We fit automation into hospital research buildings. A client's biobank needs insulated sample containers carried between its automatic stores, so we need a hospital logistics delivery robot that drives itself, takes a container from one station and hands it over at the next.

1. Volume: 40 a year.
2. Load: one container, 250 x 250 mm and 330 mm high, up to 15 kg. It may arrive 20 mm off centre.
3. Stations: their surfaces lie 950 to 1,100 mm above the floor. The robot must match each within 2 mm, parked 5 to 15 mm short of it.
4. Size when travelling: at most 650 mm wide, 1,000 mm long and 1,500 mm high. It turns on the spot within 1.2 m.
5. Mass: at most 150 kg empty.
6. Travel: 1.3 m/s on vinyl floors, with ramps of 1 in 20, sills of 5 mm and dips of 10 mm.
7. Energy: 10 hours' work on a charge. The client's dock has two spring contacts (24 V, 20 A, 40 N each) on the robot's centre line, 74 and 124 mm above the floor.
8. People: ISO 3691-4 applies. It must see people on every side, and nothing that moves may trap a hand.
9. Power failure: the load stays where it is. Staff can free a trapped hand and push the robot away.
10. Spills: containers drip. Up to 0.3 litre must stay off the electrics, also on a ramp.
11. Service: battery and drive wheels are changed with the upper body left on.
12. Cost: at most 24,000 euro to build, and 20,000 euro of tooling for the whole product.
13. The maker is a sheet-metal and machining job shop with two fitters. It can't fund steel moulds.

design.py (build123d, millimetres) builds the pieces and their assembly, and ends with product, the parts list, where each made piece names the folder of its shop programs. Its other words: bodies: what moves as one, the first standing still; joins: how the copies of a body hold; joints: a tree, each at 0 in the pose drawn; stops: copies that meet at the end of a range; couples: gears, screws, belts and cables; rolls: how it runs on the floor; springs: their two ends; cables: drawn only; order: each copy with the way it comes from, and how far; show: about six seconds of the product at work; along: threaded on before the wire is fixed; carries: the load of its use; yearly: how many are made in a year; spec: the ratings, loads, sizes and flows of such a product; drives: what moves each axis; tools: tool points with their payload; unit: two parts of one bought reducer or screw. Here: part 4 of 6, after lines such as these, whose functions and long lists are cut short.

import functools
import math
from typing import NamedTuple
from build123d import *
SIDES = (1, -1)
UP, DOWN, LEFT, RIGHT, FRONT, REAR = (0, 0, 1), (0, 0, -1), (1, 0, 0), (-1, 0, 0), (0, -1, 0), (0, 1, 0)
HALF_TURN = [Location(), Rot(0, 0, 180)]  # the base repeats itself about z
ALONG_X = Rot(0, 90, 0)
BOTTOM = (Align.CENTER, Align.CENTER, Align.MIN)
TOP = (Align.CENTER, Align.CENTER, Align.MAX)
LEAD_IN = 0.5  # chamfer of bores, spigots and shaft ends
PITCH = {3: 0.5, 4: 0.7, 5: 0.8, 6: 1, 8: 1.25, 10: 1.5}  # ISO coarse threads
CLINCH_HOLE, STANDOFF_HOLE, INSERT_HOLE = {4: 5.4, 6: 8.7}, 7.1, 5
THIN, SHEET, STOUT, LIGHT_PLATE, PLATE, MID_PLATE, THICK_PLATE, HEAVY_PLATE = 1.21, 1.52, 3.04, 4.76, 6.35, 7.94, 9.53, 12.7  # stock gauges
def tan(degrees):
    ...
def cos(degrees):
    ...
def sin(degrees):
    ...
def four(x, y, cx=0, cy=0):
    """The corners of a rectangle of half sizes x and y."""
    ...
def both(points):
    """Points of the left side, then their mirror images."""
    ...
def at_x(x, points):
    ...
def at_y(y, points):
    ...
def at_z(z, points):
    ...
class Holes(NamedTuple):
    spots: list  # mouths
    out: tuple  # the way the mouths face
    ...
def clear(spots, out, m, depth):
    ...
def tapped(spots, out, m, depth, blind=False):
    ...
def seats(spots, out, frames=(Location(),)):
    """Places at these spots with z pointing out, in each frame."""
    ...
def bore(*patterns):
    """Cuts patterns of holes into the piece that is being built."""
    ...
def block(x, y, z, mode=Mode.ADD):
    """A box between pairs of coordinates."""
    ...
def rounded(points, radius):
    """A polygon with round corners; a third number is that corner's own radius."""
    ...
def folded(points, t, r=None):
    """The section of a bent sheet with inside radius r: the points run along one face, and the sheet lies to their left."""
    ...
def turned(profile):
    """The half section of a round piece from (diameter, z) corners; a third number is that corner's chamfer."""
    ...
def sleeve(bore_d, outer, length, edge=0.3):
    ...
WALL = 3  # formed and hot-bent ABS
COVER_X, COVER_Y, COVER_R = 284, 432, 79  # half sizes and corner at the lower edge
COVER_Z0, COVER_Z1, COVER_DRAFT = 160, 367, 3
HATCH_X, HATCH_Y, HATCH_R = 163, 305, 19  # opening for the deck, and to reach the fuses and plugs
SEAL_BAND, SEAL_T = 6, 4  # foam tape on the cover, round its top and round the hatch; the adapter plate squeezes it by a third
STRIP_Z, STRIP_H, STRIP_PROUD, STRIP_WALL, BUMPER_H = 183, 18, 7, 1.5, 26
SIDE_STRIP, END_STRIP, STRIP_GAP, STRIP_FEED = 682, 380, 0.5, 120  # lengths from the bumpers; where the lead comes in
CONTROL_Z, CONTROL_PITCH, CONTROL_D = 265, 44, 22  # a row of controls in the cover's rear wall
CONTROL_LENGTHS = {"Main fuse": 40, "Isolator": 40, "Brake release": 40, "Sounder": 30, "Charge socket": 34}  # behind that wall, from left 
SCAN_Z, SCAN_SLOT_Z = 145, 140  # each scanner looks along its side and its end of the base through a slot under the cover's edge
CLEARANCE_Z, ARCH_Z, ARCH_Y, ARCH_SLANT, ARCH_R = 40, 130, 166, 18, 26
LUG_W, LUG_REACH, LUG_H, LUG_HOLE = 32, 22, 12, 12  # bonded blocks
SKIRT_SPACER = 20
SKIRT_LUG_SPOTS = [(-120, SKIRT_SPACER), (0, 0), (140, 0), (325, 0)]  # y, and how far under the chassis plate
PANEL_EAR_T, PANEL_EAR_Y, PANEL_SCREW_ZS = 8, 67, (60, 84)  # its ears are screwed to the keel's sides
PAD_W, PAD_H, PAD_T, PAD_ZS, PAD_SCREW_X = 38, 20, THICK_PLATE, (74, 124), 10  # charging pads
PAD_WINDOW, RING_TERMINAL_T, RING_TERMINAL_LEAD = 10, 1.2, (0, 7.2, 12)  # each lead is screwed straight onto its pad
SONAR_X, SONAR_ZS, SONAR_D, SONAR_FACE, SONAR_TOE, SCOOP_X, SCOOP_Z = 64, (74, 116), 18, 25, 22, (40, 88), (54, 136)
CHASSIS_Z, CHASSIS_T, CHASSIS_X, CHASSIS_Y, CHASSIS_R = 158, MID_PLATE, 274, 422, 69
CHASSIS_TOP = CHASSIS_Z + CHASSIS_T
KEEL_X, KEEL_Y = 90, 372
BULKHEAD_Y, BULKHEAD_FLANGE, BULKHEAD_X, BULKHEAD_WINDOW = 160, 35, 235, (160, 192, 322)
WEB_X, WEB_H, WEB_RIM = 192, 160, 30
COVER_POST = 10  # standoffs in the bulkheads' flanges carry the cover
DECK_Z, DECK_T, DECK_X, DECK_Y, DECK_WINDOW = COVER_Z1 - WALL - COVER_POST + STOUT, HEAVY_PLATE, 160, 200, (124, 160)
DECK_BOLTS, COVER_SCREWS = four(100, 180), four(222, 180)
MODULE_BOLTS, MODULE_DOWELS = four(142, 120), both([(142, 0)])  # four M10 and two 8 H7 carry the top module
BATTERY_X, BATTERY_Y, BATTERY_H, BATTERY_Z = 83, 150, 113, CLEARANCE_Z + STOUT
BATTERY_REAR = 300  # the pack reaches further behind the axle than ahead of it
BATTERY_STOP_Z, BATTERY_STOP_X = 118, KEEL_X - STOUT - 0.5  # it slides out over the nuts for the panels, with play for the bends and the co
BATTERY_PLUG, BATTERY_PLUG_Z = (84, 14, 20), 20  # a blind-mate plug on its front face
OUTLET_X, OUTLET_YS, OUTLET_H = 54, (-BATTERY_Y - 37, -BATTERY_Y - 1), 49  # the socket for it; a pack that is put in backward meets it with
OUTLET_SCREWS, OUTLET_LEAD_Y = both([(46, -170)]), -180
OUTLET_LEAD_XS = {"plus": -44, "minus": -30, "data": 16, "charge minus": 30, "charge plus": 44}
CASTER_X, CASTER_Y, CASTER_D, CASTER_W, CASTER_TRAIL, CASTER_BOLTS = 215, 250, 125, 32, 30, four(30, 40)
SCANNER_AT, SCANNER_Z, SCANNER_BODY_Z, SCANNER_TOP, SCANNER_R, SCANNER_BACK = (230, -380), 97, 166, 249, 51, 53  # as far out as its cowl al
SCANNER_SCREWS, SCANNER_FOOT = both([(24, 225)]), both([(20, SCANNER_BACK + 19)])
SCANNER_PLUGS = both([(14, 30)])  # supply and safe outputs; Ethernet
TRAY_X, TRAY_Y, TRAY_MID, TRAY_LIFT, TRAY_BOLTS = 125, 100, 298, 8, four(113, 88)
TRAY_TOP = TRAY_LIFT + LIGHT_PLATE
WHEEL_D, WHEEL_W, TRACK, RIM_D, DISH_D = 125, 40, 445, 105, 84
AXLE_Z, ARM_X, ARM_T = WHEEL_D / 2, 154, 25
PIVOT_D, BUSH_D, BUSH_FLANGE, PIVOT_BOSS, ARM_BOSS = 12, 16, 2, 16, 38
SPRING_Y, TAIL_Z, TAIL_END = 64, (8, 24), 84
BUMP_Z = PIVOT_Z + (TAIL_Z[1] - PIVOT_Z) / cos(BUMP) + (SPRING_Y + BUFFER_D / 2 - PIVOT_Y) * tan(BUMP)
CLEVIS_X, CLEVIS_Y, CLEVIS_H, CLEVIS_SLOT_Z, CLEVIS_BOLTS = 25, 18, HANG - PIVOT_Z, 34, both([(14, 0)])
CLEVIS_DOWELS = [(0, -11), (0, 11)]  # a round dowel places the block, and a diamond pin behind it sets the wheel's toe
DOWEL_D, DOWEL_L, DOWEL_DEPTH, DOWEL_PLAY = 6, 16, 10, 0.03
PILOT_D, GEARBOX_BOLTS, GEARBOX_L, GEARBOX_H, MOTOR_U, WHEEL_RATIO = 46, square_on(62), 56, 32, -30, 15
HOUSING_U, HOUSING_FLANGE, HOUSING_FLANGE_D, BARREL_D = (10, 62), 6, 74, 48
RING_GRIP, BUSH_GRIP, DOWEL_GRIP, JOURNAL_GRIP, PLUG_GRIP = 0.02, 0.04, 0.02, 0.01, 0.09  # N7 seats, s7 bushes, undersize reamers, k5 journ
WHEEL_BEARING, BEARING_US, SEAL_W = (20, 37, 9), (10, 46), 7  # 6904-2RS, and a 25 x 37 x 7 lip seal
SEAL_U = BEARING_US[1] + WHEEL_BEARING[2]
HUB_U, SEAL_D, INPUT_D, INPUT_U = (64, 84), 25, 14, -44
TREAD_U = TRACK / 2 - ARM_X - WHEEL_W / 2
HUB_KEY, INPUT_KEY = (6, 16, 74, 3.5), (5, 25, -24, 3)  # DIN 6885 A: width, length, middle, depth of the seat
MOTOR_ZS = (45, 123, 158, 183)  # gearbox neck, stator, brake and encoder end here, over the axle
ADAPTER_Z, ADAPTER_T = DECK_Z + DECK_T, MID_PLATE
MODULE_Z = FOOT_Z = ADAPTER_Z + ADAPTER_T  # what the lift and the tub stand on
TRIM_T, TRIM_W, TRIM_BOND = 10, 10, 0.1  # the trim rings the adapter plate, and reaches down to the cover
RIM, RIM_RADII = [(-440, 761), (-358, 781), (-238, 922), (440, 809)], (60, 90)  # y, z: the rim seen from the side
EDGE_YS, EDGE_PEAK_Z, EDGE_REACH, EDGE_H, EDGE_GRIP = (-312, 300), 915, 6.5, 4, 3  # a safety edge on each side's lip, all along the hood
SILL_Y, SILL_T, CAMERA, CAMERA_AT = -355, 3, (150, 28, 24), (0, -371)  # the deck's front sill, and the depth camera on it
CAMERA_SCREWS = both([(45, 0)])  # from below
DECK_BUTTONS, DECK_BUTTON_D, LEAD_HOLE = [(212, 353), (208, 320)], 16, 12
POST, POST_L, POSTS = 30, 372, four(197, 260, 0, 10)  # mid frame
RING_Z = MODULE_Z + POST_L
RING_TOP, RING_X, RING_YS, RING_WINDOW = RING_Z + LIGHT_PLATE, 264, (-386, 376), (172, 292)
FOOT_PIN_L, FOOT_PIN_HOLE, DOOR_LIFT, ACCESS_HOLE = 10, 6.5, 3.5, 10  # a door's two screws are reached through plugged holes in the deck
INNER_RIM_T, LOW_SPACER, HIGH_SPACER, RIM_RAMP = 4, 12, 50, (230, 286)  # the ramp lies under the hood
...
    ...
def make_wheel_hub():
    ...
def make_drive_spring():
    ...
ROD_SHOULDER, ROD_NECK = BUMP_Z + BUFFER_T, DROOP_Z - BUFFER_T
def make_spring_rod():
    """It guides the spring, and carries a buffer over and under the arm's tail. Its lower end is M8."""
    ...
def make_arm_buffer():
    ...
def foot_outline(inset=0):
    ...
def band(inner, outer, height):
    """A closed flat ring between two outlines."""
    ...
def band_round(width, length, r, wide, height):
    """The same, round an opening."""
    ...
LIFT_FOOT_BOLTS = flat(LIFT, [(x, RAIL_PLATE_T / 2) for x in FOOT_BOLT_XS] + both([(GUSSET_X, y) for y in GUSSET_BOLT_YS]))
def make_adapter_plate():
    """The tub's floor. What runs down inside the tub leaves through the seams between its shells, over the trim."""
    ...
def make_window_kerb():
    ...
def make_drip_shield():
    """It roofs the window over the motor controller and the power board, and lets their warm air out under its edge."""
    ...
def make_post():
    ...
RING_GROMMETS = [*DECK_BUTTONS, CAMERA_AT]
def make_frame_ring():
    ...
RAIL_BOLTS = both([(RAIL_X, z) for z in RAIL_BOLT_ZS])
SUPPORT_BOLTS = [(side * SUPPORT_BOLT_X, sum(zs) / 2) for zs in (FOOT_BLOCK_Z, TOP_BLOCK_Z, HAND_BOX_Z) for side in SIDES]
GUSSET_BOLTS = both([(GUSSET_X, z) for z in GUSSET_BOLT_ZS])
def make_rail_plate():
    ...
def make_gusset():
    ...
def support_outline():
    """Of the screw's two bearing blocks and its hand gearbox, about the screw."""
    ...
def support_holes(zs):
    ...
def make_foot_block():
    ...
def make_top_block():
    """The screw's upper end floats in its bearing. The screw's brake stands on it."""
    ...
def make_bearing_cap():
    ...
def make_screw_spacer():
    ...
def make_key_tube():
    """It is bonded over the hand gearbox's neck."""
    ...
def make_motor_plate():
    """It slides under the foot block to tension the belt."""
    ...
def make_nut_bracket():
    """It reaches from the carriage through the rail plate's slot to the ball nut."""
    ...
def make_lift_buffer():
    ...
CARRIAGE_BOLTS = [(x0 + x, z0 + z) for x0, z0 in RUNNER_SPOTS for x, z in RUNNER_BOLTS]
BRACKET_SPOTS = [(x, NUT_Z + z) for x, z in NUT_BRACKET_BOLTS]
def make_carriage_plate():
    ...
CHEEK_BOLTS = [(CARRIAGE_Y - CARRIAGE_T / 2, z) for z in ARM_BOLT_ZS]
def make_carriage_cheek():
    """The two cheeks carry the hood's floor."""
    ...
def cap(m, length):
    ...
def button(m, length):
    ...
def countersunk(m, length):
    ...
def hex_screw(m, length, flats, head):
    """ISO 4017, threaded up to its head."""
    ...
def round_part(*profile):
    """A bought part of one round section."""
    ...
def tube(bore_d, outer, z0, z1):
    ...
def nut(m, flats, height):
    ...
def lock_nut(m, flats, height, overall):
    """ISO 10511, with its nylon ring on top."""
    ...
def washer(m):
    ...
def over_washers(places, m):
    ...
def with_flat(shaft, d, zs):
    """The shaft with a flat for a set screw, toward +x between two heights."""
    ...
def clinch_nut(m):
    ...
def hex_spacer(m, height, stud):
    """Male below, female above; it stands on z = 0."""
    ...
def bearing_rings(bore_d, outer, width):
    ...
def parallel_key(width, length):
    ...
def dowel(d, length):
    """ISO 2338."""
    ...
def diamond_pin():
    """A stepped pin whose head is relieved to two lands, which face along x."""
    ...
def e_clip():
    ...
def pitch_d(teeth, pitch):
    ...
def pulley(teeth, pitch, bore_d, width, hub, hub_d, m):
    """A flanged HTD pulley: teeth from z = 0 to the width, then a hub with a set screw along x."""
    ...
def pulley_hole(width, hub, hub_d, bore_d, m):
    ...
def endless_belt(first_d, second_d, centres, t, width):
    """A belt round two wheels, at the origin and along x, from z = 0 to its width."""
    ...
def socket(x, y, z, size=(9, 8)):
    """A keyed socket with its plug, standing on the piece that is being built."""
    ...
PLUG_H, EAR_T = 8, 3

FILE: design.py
def boxed_unit(unit):
    length, width, height = unit.size
    with BuildPart() as case:
        with BuildSketch():
            RectangleRounded(length + 26, width, 3)
        extrude(amount=EAR_T)
        with BuildSketch():
            RectangleRounded(length, width, 4)
        extrude(amount=height)
        chamfer(case.faces().sort_by(Axis.Z)[-1].edges(), 1)
        if length >= 100:  # cooling fins
            for z in range(10, height - 6, 6):
                for side in SIDES:
                    block((8 - length / 2, length / 2 - 8), (side * (width / 2 - 4), side * width / 2), (z, z + 3), Mode.SUBTRACT)
        for x, y in plugs(unit):
            socket(x, y, height)
        bore(clear(at_z(EAR_T, ears(unit)), UP, 4, EAR_T))
    return case.part


def battery():
    with BuildPart() as pack:
        block((-BATTERY_X, BATTERY_X), (-BATTERY_Y, BATTERY_REAR), (0, BATTERY_H))
        fillet(pack.edges(), 6)
        with BuildSketch(Plane.XZ.offset(BATTERY_Y)), Locations((0, BATTERY_PLUG_Z)):
            RectangleRounded(BATTERY_PLUG[0], BATTERY_PLUG[2], 5)
        extrude(amount=BATTERY_PLUG[1])
        chamfer(pack.faces().sort_by(Axis.Y)[0].edges(), 4)  # it gathers the pack's play in the keel
        with BuildSketch(Plane.XY.offset(36)):  # handle
            add(folded([(-50, BATTERY_REAR), (-50, BATTERY_REAR + 20), (50, BATTERY_REAR + 20), (50, BATTERY_REAR)], 4, 6))
        extrude(amount=12)
    return pack.part


OUTLET_THREADS = tapped(at_z(0, OUTLET_SCREWS), DOWN, 4, 8)


def battery_socket():
    with BuildPart() as case:
        block((-OUTLET_X, OUTLET_X), OUTLET_YS, (0, OUTLET_H))
        fillet(case.edges().filter_by(Axis.Z), 3)
        with BuildSketch(Plane.XZ.offset(BATTERY_Y)), Locations((0, BATTERY_PLUG_Z)):
            RectangleRounded(BATTERY_PLUG[0] + 0.4, BATTERY_PLUG[2] + 0.4, 5.2)
        extrude(amount=BATTERY_PLUG[1] + 2, mode=Mode.SUBTRACT)
        for x in OUTLET_LEAD_XS.values():
            socket(x, OUTLET_LEAD_Y, OUTLET_H)
        bore(OUTLET_THREADS)
    return case.part


def ring_terminal():
    """Its barrel stands square to its ring."""
    x, y, length = RING_TERMINAL_LEAD
    with BuildPart() as terminal:
        with BuildSketch():
            Circle(4.25)
            Rectangle(4, y, align=(Align.CENTER, Align.MIN))
            Circle(2.15, mode=Mode.SUBTRACT)
        extrude(amount=RING_TERMINAL_T)
        with Locations((x, y)):
            Cylinder(2.3, length, align=BOTTOM)
    return terminal.part


def chain_bracket():
    """It hangs under the hood's floor: its collar lines the hole, and the cables run up through it."""
    with BuildPart() as bracket:
        with BuildSketch():
            RectangleRounded(2 * CHAIN_SCREWS[0][0] + 12, CHAIN_HOLE + 4, 4)
        extrude(amount=-4)
        Box(30, 26, 22, align=TOP)
        Cylinder(CHAIN_HOLE / 2 - 0.4, FLOOR_T + 2, align=BOTTOM)
        Cylinder(CHAIN_BORE / 2, 60, mode=Mode.SUBTRACT)
        bore(clear(at_z(0, CHAIN_SCREWS), UP, 4, 4))
    return bracket.part


# The wheel's gearmotor is drawn along its axle: z outward, -x up.
WHEEL_MOTOR = Plane((0, 0, MOTOR_U), (0, 0, 1), RIGHT)
GEARBOX_THREADS = tapped(at_z(0, GEARBOX_BOLTS), UP, 5, 12)
MOTOR_PLUGS = four(10, 10)  # motor and brake, encoder, the encoder's safe track, and the Bowden cable of the brake's hand release


def wheel_gearbox():
    with BuildPart() as case:
        with BuildSketch():
            RectangleRounded(2 * GEARBOX_H, 2 * GEARBOX_H, 6)
        extrude(amount=-GEARBOX_L)
        Cylinder(PILOT_D / 2 - 0.02, 3, align=BOTTOM)
        with BuildSketch(WHEEL_MOTOR.offset(GEARBOX_H)):
            Circle(25)
        extrude(amount=MOTOR_ZS[0] - GEARBOX_H)
        with BuildSketch(WHEEL_MOTOR.offset(MOTOR_ZS[0])):
            RectangleRounded(58, 60, 6)
        extrude(amount=-5)
        Cylinder(13.1, 3 * GEARBOX_L, mode=Mode.SUBTRACT)
        with BuildSketch(WHEEL_MOTOR):
            Circle(10.1)
        extrude(amount=MOTOR_ZS[0], mode=Mode.SUBTRACT)
        bore(GEARBOX_THREADS)
    return case.part


def gearbox_output():
    with BuildPart() as hollow:
        revolve(turned([(INPUT_D, 2 - GEARBOX_L), (26, 2 - GEARBOX_L), (26, 2), (INPUT_D, 2)]), Axis.Z)
        block((0, INPUT_D / 2 + 2.3), (-INPUT_KEY[0] / 2, INPUT_KEY[0] / 2), (-GEARBOX_L, 2), Mode.SUBTRACT)
    return hollow.part


def motor_case(size, z0, z1, bore_d, corner):
    with BuildPart() as case:
        with BuildSketch(Plane.XY.offset(z0)) as section:
            Rectangle(*size)
            chamfer(section.vertices(), corner)
            Circle(bore_d / 2, mode=Mode.SUBTRACT)
        extrude(amount=z1 - z0)
    return case.part


def encoder(d, z0, z1, spots):
    with BuildPart() as case:
        revolve(turned([(0, z0 + 8), (8.4, z0 + 8), (8.4, z0), (d, z0), (d, z1, 2), (0, z1)]), Axis.Z)
        for x, y in spots:
            socket(x, y, z1)
    return case.part


def wheel_rotor():
    neck, stator, brake, _ = MOTOR_ZS
    return round_part((0, 13.2), (6, 13.2), (20, 22), (20, neck - 1), (14, neck - 1), (14, neck + 8), (34, neck + 8), (34, stator - 8), (8, stator - 8), (8, brake + 6), (0, brake + 6))


def caster_plate():
    with BuildPart() as top:
        with BuildSketch():
            RectangleRounded(85, 100, 8)
        extrude(amount=-4)
        revolve(turned([(0, -26), (24, -26), (24, -23.2), (16, -23.2), (16, -11), (68, -11), (68, -4), (0, -4)]), Axis.Z)
        bore(clear(at_z(0, CASTER_BOLTS), UP, 8, 4))
    return top.part


CASTER_AXLE = (0, CASTER_TRAIL, CASTER_D / 2 - CHASSIS_Z)


def caster_fork():
    _, y, z = CASTER_AXLE
    with BuildPart() as fork:
        with BuildSketch(Plane.YZ):
            add(rounded([(-26, -19, 0), (-20, -48), (y - 13, z - 12), (y + 15, z - 12), (y + 6, -19, 0)], 10))
        extrude(amount=CASTER_W / 2 + 6, both=True)
        block((-CASTER_W / 2 - 3, CASTER_W / 2 + 3), (-60, 80), (z - 20, -23), Mode.SUBTRACT)
        revolve(turned([(0, -23), (44, -23), (44, -19), (68, -19), (68, -11.1), (0, -11.1)]), Axis.Z)
        Cylinder(8.1, 23, align=TOP, mode=Mode.SUBTRACT)
        with Locations(Pos(CASTER_AXLE) * ALONG_X):
            Cylinder(6, CASTER_W + 14)
    return fork.part


def caster_wheel():
    half = [(12.1, CASTER_W / 2 + 2.8), (28, CASTER_W / 2 + 2.8), (32, 6), (92, 6), (98, CASTER_W / 2), (CASTER_D, CASTER_W / 2, 5)]
    return round_part(*half, *[(d, -z, *rest) for d, z, *rest in reversed(half)])


SCANNER_THREADS = tapped(at_y(SCANNER_BACK, SCANNER_SCREWS), REAR, 5, 9)


def scanner():
    """It hangs head down: the black optics hood shows under the cowl."""
    with BuildPart() as case:
        with BuildSketch(Plane.XY.offset(SCANNER_BODY_Z)):
            add(rounded([(-SCANNER_R, SCANNER_BACK, 6), (-SCANNER_R, -SCANNER_R), (SCANNER_R, -SCANNER_R), (SCANNER_R, SCANNER_BACK, 6)], SCANNER_R - 1))
        extrude(amount=SCANNER_TOP - SCANNER_BODY_Z)
        revolve(turned([(0, SCANNER_Z), (78, SCANNER_Z, 2), (82, SCANNER_Z + 12), (96, SCAN_Z + 9), (98, SCAN_Z + 9), (98, SCANNER_BODY_Z), (0, SCANNER_BODY_Z)]), Axis.Z)
        for x, y in SCANNER_PLUGS:
            socket(x, y, SCANNER_TOP, (18, 14))
        bore(SCANNER_THREADS)
    return case.part


def panel_unit(head_d, head_h, thread_d, length, stem_d=None):
    """A button, switch or socket that goes into a panel from z = 0 down, with a raised face or a mushroom."""
    stem = [(stem_d, 0), (stem_d, head_h - 12), (head_d, head_h - 12), (head_d, head_h, 5)] if stem_d else [(head_d, 0), (head_d, 0.6 * head_h), (0.84 * head_d, 0.6 * head_h), (0.8 * head_d, head_h)]
    return round_part((0, -length), (0.7 * thread_d, -length), (0.7 * thread_d, -16), (thread_d, -16), (thread_d, 0), *stem, (0, head_h))


def control(name, head_d, head_h):
    return CONTROLS[name] * panel_unit(head_d, head_h, CONTROL_D, CONTROL_LENGTHS[name])


def rim_z(y):
    """The height of the tub's rim, off its rounded corners."""
    (y0, z0), (y1, z1) = next(pair for pair in zip(RIM, RIM[1:]) if pair[0][0] <= y <= pair[1][0])
    return z0 + (z1 - z0) * (y - y0) / (y1 - y0)


def safety_edge():
    """A switching profile that clips over the left lip, and follows it over its peak."""
    corners = [(y, rim_z(y) - EDGE_PEAK_Z) for y in (EDGE_YS[0], RIM[2][0], EDGE_YS[1])]
    with BuildPart() as edge:
        with BuildLine(EDGE_PLANE) as path:
            FilletPolyline(*corners, radius=RIM_RADII[1])
        first, second = (EDGE_PLANE.from_local_coords(p) for p in corners[:2])
        with BuildSketch(Plane(first, EDGE_PLANE.z_dir, first - second)):
            add(rounded([(0, 0), (EDGE_GRIP, 0), (EDGE_GRIP, EDGE_H, 2), (-EDGE_REACH, EDGE_H, 4), (-EDGE_REACH, -WALL - 2, 4), (EDGE_GRIP, -WALL - 2, 1), (EDGE_GRIP, -WALL), (0, -WALL)], 0))
        sweep(path=path.line)
    return edge.part


def edge_section():
    """Of a safety edge that is bonded on at y = 0."""
    width, height = HOOD_EDGE
    return rounded([(-width / 2, 0, 0), (width / 2, 0, 0), (width / 2, height), (-width / 2, height)], 5)


def belly_edge():
    with BuildPart() as edge:
        extrude(edge_section(), amount=BELLY_EDGE_L)
    return edge.part


def under_ring(lean, out):
    """Across the middle of an end ring's lower wall, so far out from its foot: x outward along the wall, y out of it."""
    return Plane((0, out * tan(RING_DRAFT) - up_face(HOOD_Z1, lean), out), (0, sin(RING_DRAFT), cos(RING_DRAFT)), LEFT)


def ring_edge(lean, out):
    """It runs under the bezel or the rear surround, and up round both corners."""
    half, centre = HOOD_X - HOOD_R, HOOD_R - up_face(HOOD_Z1, lean)
    with BuildPart() as edge:
        with BuildSketch(under_ring(lean, out)):
            add(edge_section())
        extrude(amount=half, both=True)
        for side, end in zip(SIDES, (edge.faces().sort_by(Axis.X)[k] for k in (-1, 0))):
            revolve(end, Axis((side * half, centre, 0), (0, 0, side)), EDGE_WRAP)
    return edge.part


CAMERA_THREADS = tapped(at_z(0, CAMERA_SCREWS), DOWN, 4, 7)


def depth_camera():
    """Its window looks ahead, and its plug goes down through the deck."""
    width, depth, height = CAMERA
    with BuildPart() as case:
        with BuildSketch(Plane.XZ), Locations((0, height / 2)):
            RectangleRounded(width, height, 4)
        extrude(amount=depth / 2, both=True)
        with BuildSketch(Plane.XZ.offset(depth / 2)), Locations((0, height / 2)):
            RectangleRounded(width - 8, height - 8, 3)
        extrude(amount=-1, mode=Mode.SUBTRACT)
        Cylinder(LEAD_HOLE / 2 - 1, CAMERA_PLUG_L, align=TOP)
        bore(CAMERA_THREADS)
    return case.part


def grommet(hole, t, bore_d):
    """Its lower lip is tapered, to be pushed through."""
    rim = hole + (4 if hole > 20 else 2)
    return round_part((bore_d, -2), (hole - 1, -2), (rim, -0.5), (rim, 0), (hole, 0), (hole, t), (rim, t), (rim, t + 2), (bore_d, t + 2))


def blanking_plug(hole):
    """It is pushed in from z = 0 down."""
    return round_part((0, -INNER_RIM_T), (hole + 0.3, -INNER_RIM_T, 0.8), (hole + 0.3, 0), (hole + 4, 0), (hole + 4, 1.5, 1), (0, 1.5))


def led_tape(length):
    with BuildPart() as tape:
        block((2, length - 2), (-5, 5), (0, 0.6))
        with Locations(*[(x, 0, 0.6) for x in range(14, length - 8, 33)]):
            Box(5, 5, 1.6, align=BOTTOM)
    return tape.part


def rail():
    """Along z, with its foot on y = 0."""
    edge = [(RAIL_W / 2, 0), (RAIL_W / 2, -6), (7.5, -8.5), (7.5, -11), (RAIL_W / 2, -13.5), (RAIL_W / 2, -16), (8.5, -RAIL_H)]
    with BuildPart() as part:
        with BuildSketch():
            add(rounded(edge + both(edge)[:len(edge) - 1:-1], 0))
        extrude(amount=RAIL_L)
        spots = at_y(-RAIL_H, [(0, z - RAIL_Z) for z in RAIL_BOLT_ZS])
        bore(Holes(spots, FRONT, 6, RAIL_H), Holes(spots, FRONT, 9.5, RAIL_SINK))
    return part.part


RAIL_SINK = 8.5
RUNNER_THREADS = tapped(at_y(-RUNNER_H, RUNNER_BOLTS), FRONT, 5, 6)


def runner():
    edge = [(RAIL_W / 2 + 0.05, 0), (RAIL_W / 2 + 0.05, -6.1), (7.6, -8.55), (7.6, -10.95), (RAIL_W / 2 + 0.05, -13.4), (RAIL_W / 2 + 0.05, -RAIL_H - 0.3)]
    with BuildPart() as part:
        block((-RUNNER_W / 2, RUNNER_W / 2), (-RUNNER_H, -4.6), (-25, 25))
        block((0.5 - RUNNER_W / 2, RUNNER_W / 2 - 0.5), (0.5 - RUNNER_H, -4.6), (-RUNNER_L / 2, RUNNER_L / 2))  # end caps and wipers
        with BuildSketch():
            add(rounded(edge + both(edge)[:len(edge) - 1:-1], 0))
        extrude(amount=RUNNER_L, both=True, mode=Mode.SUBTRACT)
        bore(RUNNER_THREADS)
    return part.part


def ball_screw():
    d, journal, top, shoulder = THRUST_BEARING[0], TOP_BEARING[0], TOP_BLOCK_Z[0], THRUST_Z + 2 * THRUST_BEARING[2]
    (plain, thread_start), (width, length, depth) = HAND_JOURNAL, HAND_FEATHER
    shaft = round_part((0, PULLEY_END), (10, PULLEY_END, LEAD_IN), (10, LOCK_THREAD[0]), (d, LOCK_THREAD[0], LEAD_IN), (d, shoulder), (plain, shoulder), (plain, thread_start),
                       (SCREW_D, thread_start), (SCREW_D, top - 4), (14, top - 4), (14, top - 0.3), (journal, top - 0.3), (journal, CLIP_Z), (9.6, CLIP_Z), (9.6, CLIP_Z + 1.1),
                       (journal, CLIP_Z + 1.1), (journal, SCREW_TOP, LEAD_IN), (0, SCREW_TOP))
    with BuildPart() as part:
        add(with_flat(with_flat(shaft, 10, (PULLEY_END, PULLEY_END + DRIVE_FLAT[1])), journal, (TOP_BLOCK_Z[1], SCREW_TOP)))
        with BuildSketch(Plane.YZ.offset(plain / 2 - depth)), Locations((0, HAND_Z)):
            SlotOverall(length, width, rotation=90)
        extrude(amount=width, mode=Mode.SUBTRACT)
    return part.part


HAND_BOX_H, HAND_BOX_THREADS = HAND_BOX_Z[1] - HAND_BOX_Z[0], support_holes(HAND_BOX_Z)


def hand_gearbox():
    """Its neck is a funnel for the key."""
    (neck, length), mouth = HAND_NECK, [(0, HAND_FACE + HAND_NECK[1], HAND_BOX_H / 2)]
    with BuildPart() as case:
        extrude(support_outline(), amount=HAND_BOX_H)
        with Locations(*seats(mouth, REAR)):
            Cylinder(neck / 2 - 0.05, length, align=TOP)
        bore(Holes([(0, 0, 0)], DOWN, HAND_HUB_NECK[0] + 0.1, HAND_BOX_H), Holes([(0, 0, HAND_HUB_NECK[1] - 0.1)], DOWN, HAND_HUB_D + 0.2, HAND_BOX_H - 2 * HAND_HUB_NECK[1] + 0.2),
             Holes(mouth, REAR, HAND_SHAFT_D + 0.1, HAND_FACE + length, sink=neck - 0.6), HAND_BOX_THREADS)
    return case.part


def hand_gear_hub():
    d, (width, _, depth), (neck, end) = HAND_JOURNAL[0] + 0.02, HAND_FEATHER, HAND_HUB_NECK
    with BuildPart() as hub:
        revolve(turned(sleeve(d, neck, HAND_BOX_H, LEAD_IN)), Axis.Z)
        revolve(turned([(neck, end), (HAND_HUB_D, end), (HAND_HUB_D, HAND_BOX_H - end), (neck, HAND_BOX_H - end)]), Axis.Z)
        block((0, d / 2 + width - depth + 0.3), (-width / 2, width / 2), (0, HAND_BOX_H), Mode.SUBTRACT)
    return hub.part


def hand_shaft():
    """The gearbox's input, along z, with a hexagon socket."""
    start, end = HAND_HUB_D / 2 + 0.5, HAND_FACE + HAND_NECK[1] - 2
    with BuildPart() as shaft:
        revolve(turned([(0, start), (HAND_SHAFT_D, start), (HAND_SHAFT_D, end), (HAND_SHAFT_D - 0.6, end), (0, end - HAND_SHAFT_D / 2)]), Axis.Z)
        with BuildSketch(Plane.XY.offset(end)):
            RegularPolygon(HAND_KEY[0] / 2 + 0.05, 6, major_radius=False)
        extrude(amount=-2 * HAND_KEY[0], mode=Mode.SUBTRACT)
    return shaft.part


def hand_key():
    """Along z about its middle, with its handle on top."""
    flats, shank, length = HAND_KEY
    with BuildPart() as key:
        with BuildSketch(Plane.XY.offset(-length / 2)):
            RegularPolygon(flats / 2, 6, major_radius=False)
        extrude(amount=3 * flats)
        with Locations((0, 0, length / 2)):
            Cylinder(shank / 2, length - 3 * flats, align=TOP)
            Cylinder(KEY_HANDLE[0] / 2, KEY_HANDLE[1], rotation=(90, 0, 0))
        fillet([e for e in key.edges() if abs(e.center().Y) > KEY_HANDLE[1] / 2 - 1], 6)
    return key.part


def key_clip():
    """It sticks to a wall at z = 0, and grips a shank along x."""
    d, out = HAND_KEY[1], KEY_AT[0]
    with BuildPart() as clip:
        with BuildSketch():
            RectangleRounded(26, 26, 3)
        extrude(amount=2)
        with BuildSketch(Plane.YZ):
            Rectangle(6, out, align=(Align.CENTER, Align.MIN))
            with Locations((0, out)):
                Circle(d / 2 + 1.5)
                Circle(d / 2, mode=Mode.SUBTRACT)
                Rectangle(0.8 * d, d, align=(Align.CENTER, Align.MIN), mode=Mode.SUBTRACT)
        extrude(amount=6, both=True)
    return clip.part


def screw_brake():
    """Springs clamp its disc, and a coil frees it."""
    d, height = SCREW_BRAKE
    with BuildPart() as case:
        revolve(turned([(17, 0), (d, 0), (d, height, 1), (0, height), (0, 19), (17, 19), (17, 6.1), (37, 6.1), (37, 2.9), (17, 2.9)]), Axis.Z)
        block((-4.5, 4.5), (d / 2 - 2, d / 2 + PLUG_H), (height / 2 - 4, height / 2 + 4))
        bore(clear(at_z(height, SCREW_BRAKE_BOLTS), UP, 3, height))
    return case.part


def screw_brake_disc():
    """Its hub slides on the flat of the screw's end."""
    d = TOP_BEARING[0] + 0.04
    with BuildPart() as disc:
        revolve(turned([(0, 1), (16, 1), (16, 3), (36, 3), (36, 6), (16, 6), (16, 14), (0, 14)]), Axis.Z)
        add(with_flat(Solid.make_cylinder(d / 2, 15), d, (0, 15)), mode=Mode.SUBTRACT)
    return disc.part


CLIP_Z = TOP_BLOCK_Z[0] + TOP_BEARING[2] + 0.3  # groove for DIN 471 10


def circlip():
    with BuildPart() as clip:
        with BuildSketch():
            with Locations((-0.3, 0)):
                Circle(6.4)
            Circle(4.8, mode=Mode.SUBTRACT)
            with Locations((6, 0)):
                Rectangle(6, 1.5, mode=Mode.SUBTRACT)
        extrude(amount=1)
    return clip.part


def ball_nut():
    with BuildPart() as part:
        with BuildSketch():
            Circle(24)
            Rectangle(40, 48, mode=Mode.INTERSECT)
        extrude(amount=-10)
        Cylinder(NUT_D / 2, 32, align=BOTTOM)
        bore(Holes([(0, 0, 32)], UP, SCREW_D + 0.1, 42), clear(at_z(0, NUT_BOLTS), UP, 5, 10))
    return part.part


def lift_stator():
    with BuildPart() as case:
        add(motor_case((40, 40), 0, LIFT_MOTOR_ZS[0], 22.4, 13))
        with BuildSketch():
            RectangleRounded(40, 40, 3)
        extrude(amount=5)
        Cylinder(LIFT_PILOT / 2, 2.5, align=TOP)
        bore(Holes([(0, 0, 5)], UP, 8.2, 8), clear(at_z(5, LIFT_MOTOR_BOLTS), UP, 4, 5))
    return case.part


def lift_rotor():
    stator, brake, _ = LIFT_MOTOR_ZS
    return with_flat(round_part((0, -26), (8, -26, LEAD_IN), (8, 6), (22, 6), (22, stator - 6), (8, stator - 6), (8, brake + 6), (0, brake + 6)), 8, (-26, -8))


def lift_encoder():
    _, z0, z1 = LIFT_MOTOR_ZS
    with BuildPart() as case:
        add(encoder(37, z0, z1, []))
        for x in LIFT_PLUG_XS:
            block((x - 4.5, x + 4.5), (12, 27), (z0 + 5, z0 + 15))
    return case.part


def flanged_sensor(size, screws, m, t):
    """A small case on a flange."""
    with BuildPart() as case:
        with BuildSketch():
            RectangleRounded(*[2 * max(abs(p[k]) for p in screws) + 8 if screws[0][k] else size[k] for k in (0, 1)], 2)
        extrude(amount=t)
        with BuildSketch():
            RectangleRounded(*size[:2], 2)
        extrude(amount=size[2])
        bore(clear(at_z(t, screws), UP, m, t))
    return case.part


BELT_MOTOR_THREADS = tapped(at_z(0, BELT_MOTOR_BOLTS), UP, 4, 10)
BELT_MOTOR_L, BELT_SHAFT_L = 104, 30

def belt_motor():
    with BuildPart() as case:
        with BuildSketch():
            RectangleRounded(60, 60, 4)
        extrude(amount=-44)
        add(motor_case((60, 60), -BELT_MOTOR_L + 14, -44, 1, 9))
        revolve(turned([(0, -BELT_MOTOR_L), (50, -BELT_MOTOR_L, 3), (50, -44), (24, -44), (24, 2.5), (0, 2.5)]), Axis.Z)
        bore(Holes([(0, 0, 2.5)], UP, 10.1, 22.6), BELT_MOTOR_THREADS)
    return case.part


def belt_motor_shaft():
    return with_flat(round_part((0, -20), (10, -20), (10, BELT_SHAFT_L, LEAD_IN), (0, BELT_SHAFT_L)), 10, (BELT_SHAFT_L - DRIVE_FLAT[1], BELT_SHAFT_L))


def marker_sensor():
    width, depth, height = MARKER
    with BuildPart() as case:
        with BuildSketch(Plane.XZ):
            RectangleRounded(width, height, 1)
        extrude(amount=-depth)
        with BuildSketch(Plane.XZ):
            RectangleRounded(width - 8, height - 8, 2)
        extrude(amount=WALL - 0.5)
    return case.part


def shoulder_screw():
    """A 5 mm shoulder with an M4 end, and a low head."""
    top = GUIDE_ROLLER_H + 0.3
    with BuildPart() as part:
        revolve(turned([(0, -7), (4, -7, 0.4), (4, 0), (5, 0), (5, top), (9, top), (9, top + 2.5, 0.4), (0, top + 2.5)]), Axis.Z)
        with BuildSketch(Plane.XY.offset(top + 2.5)):
            RegularPolygon(1.5, 6, major_radius=False)
        extrude(amount=-2, mode=Mode.SUBTRACT)
    return part.part


def thread(m, z0, z1, male=False, pitch=None):
    return {"male": male, "d": m, "pitch": pitch or PITCH[m], "from": [0, 0, z0], "to": [0, 0, z1]}


def threads(h):
    return [{"male": False, "d": h.d, "pitch": PITCH[h.d], "from": list(p), "to": list(Vector(p) - Vector(h.out) * h.depth)} for p in h.spots]


# Pulleys: teeth, pitch, bore, width, hub length, hub diameter, set screw.
SCREW_PULLEY = (LIFT_TEETH[0], LIFT_BELT_PITCH, 10, 10, 9, 22, 4)
MOTOR_PULLEY = (LIFT_TEETH[1], LIFT_BELT_PITCH, 8, 10, 8, 18, 3)
BELT_PULLEY = (BELT_TEETH, BELT_PITCH, ROLLER_BEARING[0], 11, 9, 24, 4)
BELT_MOTOR_PULLEY = (BELT_TEETH, BELT_PITCH, 10, 11, 9, 24, 4)


def tip_d(spec):
    return pitch_d(*spec[:2]) - spec[1] * 0.25


def set_screw(spec):
    """The pulley's set screw, 5 long, with its tip on the shaft's flat; in the pulley's own frame."""
    _, _, bore_d, width, hub, _, m = spec
    return Pos(bore_d / 2 - DRIVE_FLAT[0] + 5, 0, width + (hub + 1) / 2) * ALONG_X * round_part((0, -5), (m, -5, 0.5), (m, 0), (m / 2, 0), (m / 2, -2), (0, -2))


def pulley_threads(spec):
    _, _, bore_d, width, hub, hub_d, m = spec
    return threads(pulley_hole(width, hub, hub_d, bore_d, m))


SCREW_PULLEY_AT = SPINDLE * Pos(0, 0, LIFT_BELT_Z + SCREW_PULLEY[3]) * Rot(180, 0, -90)
MOTOR_PULLEY_AT = SPINDLE * Pos(LIFT_MOTOR_X, 0, LIFT_BELT_Z) * Rot(0, 0, 90)
BELT_PULLEY_AT = ROLLER_ENDS[2] * Pos(0, 0, BELT_PULLEY_X)
BELT_MOTOR_PULLEY_AT = BELT_MOTOR * Pos(0, 0, BELT_PULLEY_X - BELT_MOTOR_X) * Rot(0, 0, 180)


def placed(places, piece):
    return [place * piece for place in places]


def shifted(frames, *where):
    return [frame * Pos(*where) for frame in frames]


def on_sides(x, spots, frames=(Location(),), way=1):
    """Places on the two faces that lie so far left and right in each frame, with z outward, or inward for a way of -1."""
    return [place for frame in frames for side in SIDES for place in seats(at_x(side * x, spots), (side * way, 0, 0), [frame])]


def unit_place(name):
    return TRAYS[UNITS[name].tray] * Pos(*UNITS[name].at)


# ================================================================ assembly
if __name__ == "__main__":
    wheel_inner, wheel_outer = bearing_rings(*WHEEL_BEARING)
    thrust_inner, thrust_outer = bearing_rings(*THRUST_BEARING)
    top_inner, top_outer = bearing_rings(*TOP_BEARING)
    roller_inner, roller_outer = bearing_rings(*ROLLER_BEARING)
    wheel_bearings = [axle * Pos(0, 0, u) for axle in AXLES for u in BEARING_US]
    thrust_bearings = [SPINDLE * Pos(0, 0, THRUST_Z + k * THRUST_BEARING[2]) for k in (0, 1)]
    wheel_motors = [axle * WHEEL_MOTOR.location for axle in AXLES]
    pins = [clevis * Pos(side * CLEVIS_X) * Rot(0, -side * 90, 0) for clevis, side in zip(CLEVISES, SIDES)]
    bushes = [clevis * Rot(0, side * 90, 0) * Pos(0, 0, ARM_T / 2) for clevis in CLEVISES for side in SIDES]
    rods = shifted(ARMS, 0, SPRING_Y)
    bulkheads = [turn * Pos(0, BULKHEAD_Y, CHASSIS_TOP) for turn in HALF_TURN[::-1]]
    base_trays, all_trays = [TRAYS["front"], TRAYS["rear"]], list(TRAYS.values())
    rails = [LIFT * Pos(side * RAIL_X, RAIL_SEAT) for side in SIDES]
    high_top = RING_TOP + HIGH_SPACER + INNER_RIM_T
    face, behind_hoop = FACE_PLANE.location, FACE_PLANE.location * Pos(0, 0, -FACE_T - STOUT)
    back, before_hoop = BACK_PLANE.location, BACK_PLANE.location * Pos(0, 0, -REAR_HOOP_IN - STOUT)
    sensors = BEAMS + [READER]
    take_ups = shifted(ROLLER_ENDS, 0, 0, SIDE_OUT)
    sonar_seats = [panel * place for panel in PANELS for place in SONARS]
    motor_plate_seats = seats(at_z(FOOT_BLOCK_Z[0] - PLATE, MOTOR_PLATE_BOLTS), DOWN, [SPINDLE])
    runner_seats = seats(at_y(CARRIAGE_Y - CARRIAGE_T, CARRIAGE_BOLTS), FRONT, [LIFT])
    take_up_seats = seats(at_z(TAKE_UP_T, TAKE_UP_BOLTS), UP, take_ups)
    nose_seats = seats(at_z(NOSE_SCREW_Z, both([NOSE_SCREW])), DOWN)
    guides = [Pos(side * SIDE_MID, 0, SIDE_Z[1]) for side in SIDES]
    assembly = Compound(children=[
        # chassis
        Pos(0, 0, CHASSIS_Z) * make_chassis_plate(),  # Chassis plate-1
        Pos(0, 0, CLEARANCE_Z) * make_keel(),  # Keel-1
        *placed(on_sides(KEEL_X - STOUT, PANEL_SCREWS, PANELS, -1), clinch_nut(4)),  # Keel nut
        *placed(bulkheads, make_bulkhead()),  # Bulkhead
        *placed(shifted(HALF_TURN, WEB_X, 0, CHASSIS_TOP), make_side_web()),  # Side web
        *placed(seats(at_z(DECK_Z - STOUT, DECK_BOLTS), DOWN), clinch_nut(6)),  # Deck nut
        *placed(seats(at_z(DECK_Z - STOUT, COVER_SCREWS), UP), tube(4, STANDOFF_HOLE, 0, COVER_POST)),  # Cover standoff
        *placed(CASTERS, caster_plate()),  # Caster plate
        *placed(CASTERS, caster_fork()),  # Caster fork
        *placed([caster * Pos(CASTER_AXLE) * ALONG_X for caster in CASTERS], caster_wheel()),  # Caster wheel
        *placed(seats(at_z(CHASSIS_Z - 4, CASTER_SPOTS), DOWN), button(8, 12)),  # Caster screw
        # drive units
        *placed(ARMS, make_drive_arm()),  # Drive arm
        *placed(bushes, round_part((PIVOT_D, -10), (BUSH_D + BUSH_GRIP, -10, 0.5), (BUSH_D + BUSH_GRIP, 0), (22, 0), (22, BUSH_FLANGE), (PIVOT_D, BUSH_FLANGE))),  # Pivot bush
        *placed(CLEVISES, make_pivot_block()),  # Pivot block
        *placed(shifted(CLEVISES, *CLEVIS_DOWELS[0], CLEVIS_H - DOWEL_DEPTH), dowel(DOWEL_D, DOWEL_L)),  # Pivot dowel
        *placed(shifted(CLEVISES, *CLEVIS_DOWELS[1], CLEVIS_H - DOWEL_DEPTH), diamond_pin()),  # Pivot diamond pin
        *placed(pins, make_pivot_pin()),  # Pivot pin
        *placed(shifted(pins, 0, 0, PIN_GROOVE[1] + 0.025), e_clip()),  # Pivot clip
        *placed(seats(at_z(CHASSIS_TOP, CLEVIS_SPOTS), UP), cap(8, 20)),  # Pivot screw
        *placed(AXLES, make_bearing_housing()),  # Bearing housing
        *placed(wheel_bearings, wheel_inner),  # Wheel bearing inner
        *placed(wheel_bearings, wheel_outer),  # Wheel bearing outer
        *placed(AXLES, make_wheel_shaft()),  # Wheel shaft
        *placed(shifted(AXLES, 0, 0, BEARING_US[0] + WHEEL_BEARING[2]), make_bearing_spacer()),  # Bearing spacer
        *placed(shifted(AXLES, 0, 0, SEAL_U), make_seal_sleeve()),  # Seal sleeve
        *placed(shifted(AXLES, 0, 0, SEAL_U), round_part((30, 0.3), (WHEEL_BEARING[1], 0.3), (WHEEL_BEARING[1], SEAL_W), (SEAL_D, SEAL_W), (SEAL_D, 4), (30, 4))),  # Lip seal
        *placed(shifted(AXLES, WHEEL_BEARING[0] / 2 - HUB_KEY[3], 0, HUB_KEY[2]), parallel_key(*HUB_KEY[:2])),  # Hub key
        *placed(shifted(AXLES, INPUT_D / 2 - INPUT_KEY[3], 0, INPUT_KEY[2]), parallel_key(*INPUT_KEY[:2])),  # Gearbox key
        *placed(AXLES, make_wheel_hub()),  # Wheel hub
        *placed(shifted(AXLES, 0, 0, TREAD_U), round_part((RIM_D, 0), (WHEEL_D, 0, 3), (WHEEL_D, WHEEL_W, 3), (RIM_D, WHEEL_W))),  # Tyre
        *placed(shifted(AXLES, 0, 0, HUB_U[1]), make_hub_washer()),  # Hub washer
        *placed(shifted(AXLES, 0, 0, HUB_U[1] + SLEEVES["hub washer"][2]), cap(6, 16)),  # Hub screw
        *placed(AXLES, wheel_gearbox()),  # Wheel gearbox
        *placed(AXLES, gearbox_output()),  # Gearbox output
        *placed(wheel_motors, motor_case((58, 60), *MOTOR_ZS[:2], 34.6, 8)),  # Wheel stator
        *placed(wheel_motors, wheel_rotor()),  # Wheel rotor
        *placed(wheel_motors, round_part(*[(d, z + MOTOR_ZS[1], e) for d, z, e in sleeve(8.4, 56, MOTOR_ZS[2] - MOTOR_ZS[1], 1)])),  # Wheel brake
        *placed(wheel_motors, encoder(48, *MOTOR_ZS[2:], MOTOR_PLUGS)),  # Wheel encoder
        *placed(seats(at_z(ARM_T + HOUSING_FLANGE, GEARBOX_BOLTS), UP, AXLES), cap(5, 40)),  # Gearbox screw
        *placed(rods, make_spring_rod()),  # Spring rod
        *placed(seats(at_z(CHASSIS_TOP, ROD_SPOTS), UP), cap(8, 20)),  # Rod screw
        *placed(shifted(rods, 0, 0, TAIL_Z[1]), make_drive_spring()),  # Drive spring
        *placed(shifted(rods, 0, 0, BUMP_Z) + shifted(rods, 0, 0, ROD_NECK), make_arm_buffer()),  # Arm buffer
        *placed(shifted(rods, 0, 0, ROD_NECK), tube(8.4, 24, -2, 0)),  # Rod washer
        *placed(seats([(0, 0, ROD_NECK - 2)], DOWN, rods), lock_nut(8, 13, 6.8, 9.2)),  # Rod nut
        # battery, scanners and electrics of the base
        Pos(0, 0, BATTERY_Z) * battery(),  # Battery-1
        Pos(0, 0, BATTERY_Z) * battery_socket(),  # Battery socket-1
        *placed(seats(at_z(CLEARANCE_Z, OUTLET_SCREWS), DOWN), countersunk(4, 10)),  # Battery socket screw
        *placed(BATTERY_STOPS, make_battery_stop()),  # Battery stop
        *placed([stop * Plane((0, 0, BATTERY_STOP_Z), LEFT, REAR).location for stop in BATTERY_STOPS], make_battery_pad()),  # Battery pad
        *placed(on_sides(BATTERY_STOP_X - STOUT, BATTERY_STOP_SCREWS, BATTERY_STOPS, -1), clinch_nut(4)),  # Battery stop nut
        *placed(on_sides(KEEL_X, BATTERY_STOP_SCREWS, BATTERY_STOPS), button(4, 10)),  # Battery stop screw
        *placed(SCANNERS, scanner()),  # Scanner
        *placed(shifted(SCANNERS, 0, 0, CHASSIS_TOP), make_scanner_bracket()),  # Scanner bracket
        *placed(seats(at_y(SCANNER_BACK + STOUT, SCANNER_SCREWS), REAR, SCANNERS), cap(5, 10)),  # Scanner screw
        *placed(seats(at_z(CHASSIS_TOP + STOUT, SCANNER_FOOT), UP, SCANNERS), cap(5, 10)),  # Scanner foot screw
        TRAYS["front"] * make_front_tray(),  # Front tray-1
        TRAYS["rear"] * make_rear_tray(),  # Rear tray-1
        TRAYS["upper"] * make_upper_tray(),  # Upper tray-1
        *placed(seats(at_z(-TRAY_TOP, TRAY_BOLTS), UP, all_trays), tube(5.3, 10, 0, TRAY_LIFT)),  # Tray spacer
        *placed(seats(at_z(0, TRAY_BOLTS), UP, all_trays), cap(5, 20)),  # Tray screw
        unit_place("Computer") * boxed_unit(UNITS["Computer"]),  # Computer-1
        unit_place("Safety controller") * boxed_unit(UNITS["Safety controller"]),  # Safety controller-1
        unit_place("Inertial sensor") * boxed_unit(UNITS["Inertial sensor"]),  # Inertial sensor-1
        unit_place("Network switch") * boxed_unit(UNITS["Network switch"]),  # Network switch-1
        unit_place("Charge diode") * boxed_unit(UNITS["Charge diode"]),  # Charge diode-1
        unit_place("Motor controller") * boxed_unit(UNITS["Motor controller"]),  # Motor controller-1
        *placed([unit_place("First contactor"), unit_place("Second contactor")], boxed_unit(UNITS["First contactor"])),  # Contactor
        unit_place("Precharge relay") * boxed_unit(UNITS["Precharge relay"]),  # Precharge relay-1
        *placed(seats(at_z(EAR_T, unit_screws("front")), UP, [TRAYS["front"]]), cap(4, 8)),  # Front unit screw
        *placed(seats(at_z(EAR_T, unit_screws("rear")), UP, [TRAYS["rear"]]), cap(4, 8)),  # Rear unit screw
        *placed(seats(at_z(0, POWER_BOARD_SPOTS), UP, [TRAYS["rear"]]), hex_spacer(3, BOARD_LIFT, 5)),  # Board spacer
        POWER_PLACE * make_power_board(),  # Power board-1
        *placed(seats(at_z(BOARD_LIFT + BOARD_T, POWER_BOARD_SPOTS), UP, [TRAYS["rear"]]), cap(3, 6)),  # Power board screw
        # skin of the base
        *placed(HALF_TURN, make_skirt()),  # Skirt
        *placed(SKIRT_LUGS, make_lug()),  # Skirt lug
        *placed(seats(at_z(CHASSIS_Z, SKIRT_SCREWS[::len(SKIRT_LUG_SPOTS)]), DOWN), hex_spacer(4, SKIRT_SPACER, 6)),  # Skirt spacer
        *placed(seats([(0, LUG_HOLE, 0)], DOWN, SKIRT_LUGS), button(4, 20)),  # Skirt screw
        PANELS[0] * make_front_panel(),  # Front panel-1
        PANELS[1] * make_rear_panel(),  # Rear panel-1
        *placed(on_sides(KEEL_X + PANEL_EAR_T, PANEL_SCREWS, PANELS), button(4, 14)),  # Panel screw
        *placed(PADS, make_charging_pad()),  # Charging pad
        *placed(seats(at_y(PAD_T + WALL, PAD_SCREWS), REAR, PANELS[:1]), cap(4, 8)),  # Pad screw
        *placed(PAD_BACKS, ring_terminal()),  # Pad terminal
        *placed(shifted(PAD_BACKS, 0, 0, RING_TERMINAL_T), washer(4)),  # Terminal washer
        *placed(over_washers(shifted(PAD_BACKS, 0, 0, RING_TERMINAL_T), 4), cap(4, 6)),  # Terminal screw
        *placed(sonar_seats, round_part((0, -SONAR_L), (SONAR_D, -SONAR_L), (SONAR_D, 0), (SONAR_FACE, 0), (SONAR_FACE, 1.5, 0.8), (0, 1.5))),  # Sonar
        *placed(shifted(sonar_seats, 0, 0, -WALL - 4), nut(SONAR_D, 24, 4)),  # Sonar nut
        Pos(0, 0, DECK_Z) * make_deck(),  # Deck-1
        *placed(seats(at_z(ADAPTER_Z, DECK_BOLTS), UP), countersunk(6, 20)),  # Deck screw
        *placed(seats(at_z(ADAPTER_Z + 7 - 18, MODULE_DOWELS), UP), dowel(8, 18)),  # Module dowel
        make_base_cover(),  # Base cover-1
        *placed(seats(at_z(COVER_Z1, COVER_SCREWS), UP), button(4, 10)),  # Cover screw
        Pos(0, 0, COVER_Z1) * band(foot_outline(TRIM_W + 1 + SEAL_BAND), foot_outline(TRIM_W + 1), SEAL_T),  # Cover seal-1
        Pos(0, 0, COVER_Z1) * band_round(2 * HATCH_X, 2 * HATCH_Y, HATCH_R, SEAL_BAND, SEAL_T),  # Hatch seal-1
        control("Main fuse", 30, 8),  # Main fuse-1
        control("Isolator", 34, 12),  # Isolator-1
        control("Brake release", 30, 12),  # Brake release-1
        control("Sounder", 30, 6),  # Sounder-1
        control("Charge socket", 30, 4),  # Charge socket-1
        *placed(shifted(CONTROLS.values(), 0, 0, -WALL - 5), nut(CONTROL_D, 27, 5)),  # Inlet nut
        *placed(END_STRIPS, led_tape(END_STRIP)),  # End light
        *placed(SIDE_STRIPS, led_tape(SIDE_STRIP)),  # Side light
        *placed(END_STRIPS, make_end_diffuser()),  # End diffuser
        *placed(SIDE_STRIPS, make_side_diffuser()),  # Side diffuser
        *placed([turn * Pos(COVER_X - COVER_R, COVER_Y - COVER_R, STRIP_Z) for turn in HALF_TURN], make_bumper()),  # Bumper
        # mid frame
        Pos(0, 0, ADAPTER_Z) * make_adapter_plate(),  # Adapter plate-1
        *placed(seats(at_z(MODULE_Z, MODULE_BOLTS), UP), cap(10, 20)),  # Module bolt
        Pos(*GROMMET_AT, ADAPTER_Z) * grommet(GROMMET_HOLE, ADAPTER_T, GROMMET_HOLE - 6),  # Deck grommet-1
        *placed([Pos(0, y, MODULE_Z) for y in WINDOW_YS], make_window_kerb()),  # Window kerb
        *placed(seats(at_z(MODULE_Z, SHIELD_SPOTS), UP), hex_spacer(4, LOW_SPACER, 6)),  # Shield spacer
        SHIELD_PLACE * make_drip_shield(),  # Drip shield-1
        *placed(seats(at_z(SHEET, SHIELD_SCREWS), UP, [SHIELD_PLACE]), button(4, 8)),  # Shield screw
        *placed(seats(at_z(FOOT_Z + WALL - FOOT_PIN_L, ALL_FOOT_PINS), UP), dowel(DOWEL_D, FOOT_PIN_L)),  # Door pin
        *placed([Pos(x, y, MODULE_Z) for x, y in POSTS], make_post()),  # Post
        *placed(seats(at_z(ADAPTER_Z, POSTS), DOWN), countersunk(8, 25)),  # Post foot screw
        Pos(0, 0, RING_Z) * make_frame_ring(),  # Frame ring-1
        *placed(seats(at_z(RING_Z, RING_GROMMETS), UP), grommet(LEAD_HOLE, LIGHT_PLATE, LEAD_HOLE / 2)),  # Ring grommet
        *placed(seats(at_z(RING_TOP, POSTS), UP), button(8, 20)),  # Post head screw
        unit_place("Lift drive") * boxed_unit(UNITS["Lift drive"]),  # Lift drive-1
        unit_place("Router") * boxed_unit(UNITS["Router"]),  # Router-1
        unit_place("Terminal block") * boxed_unit(UNITS["Terminal block"]),  # Terminal block-1
        *placed(seats(at_z(EAR_T, unit_screws("upper")), UP, [TRAYS["upper"]]), cap(4, 8)),  # Upper unit screw
        # lift
        LIFT * make_rail_plate(),  # Rail plate-1
        *placed([LIFT * Pos(side * GUSSET_X) for side in SIDES], make_gusset()),  # Gusset
        *placed(seats(at_y(0, GUSSET_BOLTS), FRONT, [LIFT]), cap(6, 25)),  # Gusset screw
        *placed(seats(at_z(ADAPTER_Z, LIFT_FOOT_BOLTS), DOWN), cap(6, 20)),  # Lift foot screw
        *placed(shifted(rails, 0, 0, RAIL_Z), rail()),  # Rail
        *placed(seats(at_y(RAIL_SEAT - RAIL_H + RAIL_SINK, RAIL_BOLTS), FRONT, [LIFT]), cap(5, 20)),  # Rail screw
        *placed([place * Pos(0, 0, z) for place in rails for z in RUNNER_ZS], runner()),  # Runner
        SPINDLE * Pos(0, 0, FOOT_BLOCK_Z[0]) * make_foot_block(),  # Foot block-1
        SPINDLE * Pos(0, 0, TOP_BLOCK_Z[0]) * make_top_block(),  # Top block-1
        *placed(seats(at_y(0, SUPPORT_BOLTS), FRONT, [LIFT]), cap(6, 25)),  # Support screw
        *placed(thrust_bearings, thrust_inner),  # Thrust bearing inner
        *placed(thrust_bearings, thrust_outer),  # Thrust bearing outer
        SPINDLE * Pos(0, 0, FOOT_BLOCK_Z[1] + CAP_GAP) * make_bearing_cap(),  # Bearing cap-1
        *placed(seats(at_z(FOOT_BLOCK_Z[1] + CAP_GAP + CAP_T, CAP_BOLTS), UP, [SPINDLE]), cap(4, 12)),  # Cap screw
        SPINDLE * Pos(0, 0, TOP_BLOCK_Z[0]) * top_inner,  # Top bearing inner-1
        SPINDLE * Pos(0, 0, TOP_BLOCK_Z[0]) * top_outer,  # Top bearing outer-1

        SPINDLE * Pos(0, 0, CLIP_Z + 0.05) * circlip(),  # Screw circlip-1
        SPINDLE * Rot(0, 0, 90) * ball_screw(),  # Ball screw-1
        SPINDLE * Pos(0, 0, TOP_BLOCK_Z[1]) * screw_brake(),  # Screw brake-1
        SPINDLE * Pos(0, 0, TOP_BLOCK_Z[1]) * Rot(0, 0, 90) * screw_brake_disc(),  # Screw brake disc-1
        *placed(seats(at_z(TOP_BLOCK_Z[1] + SCREW_BRAKE[1], SCREW_BRAKE_BOLTS), UP, [SPINDLE]), cap(3, 30)),  # Screw brake screw
        SPINDLE * Pos(0, 0, NUT_Z) * ball_nut(),  # Ball nut-1
        SPINDLE * Rot(0, 0, 90) * Pos(HAND_JOURNAL[0] / 2 - HAND_FEATHER[2], 0, HAND_Z) * parallel_key(*HAND_FEATHER[:2]),  # Hand gear key-1
        SPINDLE * Pos(0, 0, HAND_BOX_Z[0]) * hand_gearbox(),  # Hand gearbox-1
        SPINDLE * Pos(0, 0, HAND_BOX_Z[0]) * Rot(0, 0, 90) * hand_gear_hub(),  # Hand gear hub-1
        HAND_INPUT * hand_shaft(),  # Hand shaft-1
        HAND_INPUT * Pos(0, 0, HAND_FACE) * make_key_tube(),  # Key tube-1
        SPINDLE * Pos(0, 0, LOCK_THREAD[1] - 2) * make_screw_spacer(),  # Screw spacer-1
        SPINDLE * Pos(0, 0, LOCK_THREAD[1] - 2 - 8) * nut(12, 19, 8),  # Lock nut-1
        SPINDLE * Pos(0, 0, FOOT_BLOCK_Z[0] - PLATE) * make_motor_plate(),  # Motor plate-1
        *placed(motor_plate_seats, washer(5)),  # Motor plate washer
        *placed(over_washers(motor_plate_seats, 5), hex_screw(5, 16, 8, 3.5)),  # Motor plate screw
        LIFT_MOTOR * lift_stator(),  # Lift stator-1
        LIFT_MOTOR * Rot(0, 0, 90) * lift_rotor(),  # Lift rotor-1
        LIFT_MOTOR * motor_case((40, 40), *LIFT_MOTOR_ZS[:2], 8.4, 13),  # Lift brake-1
        LIFT_MOTOR * lift_encoder(),  # Lift encoder-1
        *placed(seats(at_z(5, LIFT_MOTOR_BOLTS), UP, [LIFT_MOTOR]), cap(4, 12)),  # Lift motor screw
        SCREW_PULLEY_AT * pulley(*SCREW_PULLEY),  # Screw pulley-1
        SCREW_PULLEY_AT * set_screw(SCREW_PULLEY),  # Screw pulley set screw-1
        MOTOR_PULLEY_AT * pulley(*MOTOR_PULLEY),  # Motor pulley-1
        MOTOR_PULLEY_AT * set_screw(MOTOR_PULLEY),  # Motor pulley set screw-1
        SPINDLE * Pos(0, 0, LIFT_BELT_Z + 0.5) * endless_belt(tip_d(SCREW_PULLEY), tip_d(MOTOR_PULLEY), LIFT_MOTOR_X, 0.8, 9),  # Lift belt-1
        SPINDLE * Pos(0, 0, NUT_Z) * make_nut_bracket(),  # Nut bracket-1
        *placed(seats(at_z(NUT_Z - 10, NUT_BOLTS), DOWN, [SPINDLE]), cap(5, 20)),  # Nut screw
        *placed([LIFT * Pos(0, SUPPORT_SEAT / 2, z) for z in (SLOT_Z[0], SLOT_Z[1] - LIFT_BUFFER_T)], make_lift_buffer()),  # Lift buffer
        LIFT * Pos(0, CARRIAGE_Y) * make_carriage_plate(),  # Carriage plate-1
        *placed(runner_seats, washer(5)),  # Runner washer
        *placed(over_washers(runner_seats, 5), cap(5, 16)),  # Runner screw
        *placed(seats(at_y(CARRIAGE_Y - CARRIAGE_T, BRACKET_SPOTS), FRONT, [LIFT]), cap(6, 25)),  # Bracket screw
        *placed([LIFT * Pos(side * CHEEK_X) for side in SIDES], make_carriage_cheek()),  # Carriage cheek
        *placed(on_sides(CARRIAGE_X + CARRIAGE_T, CHEEK_BOLTS, [LIFT]), button(5, 20)),  # Cheek screw
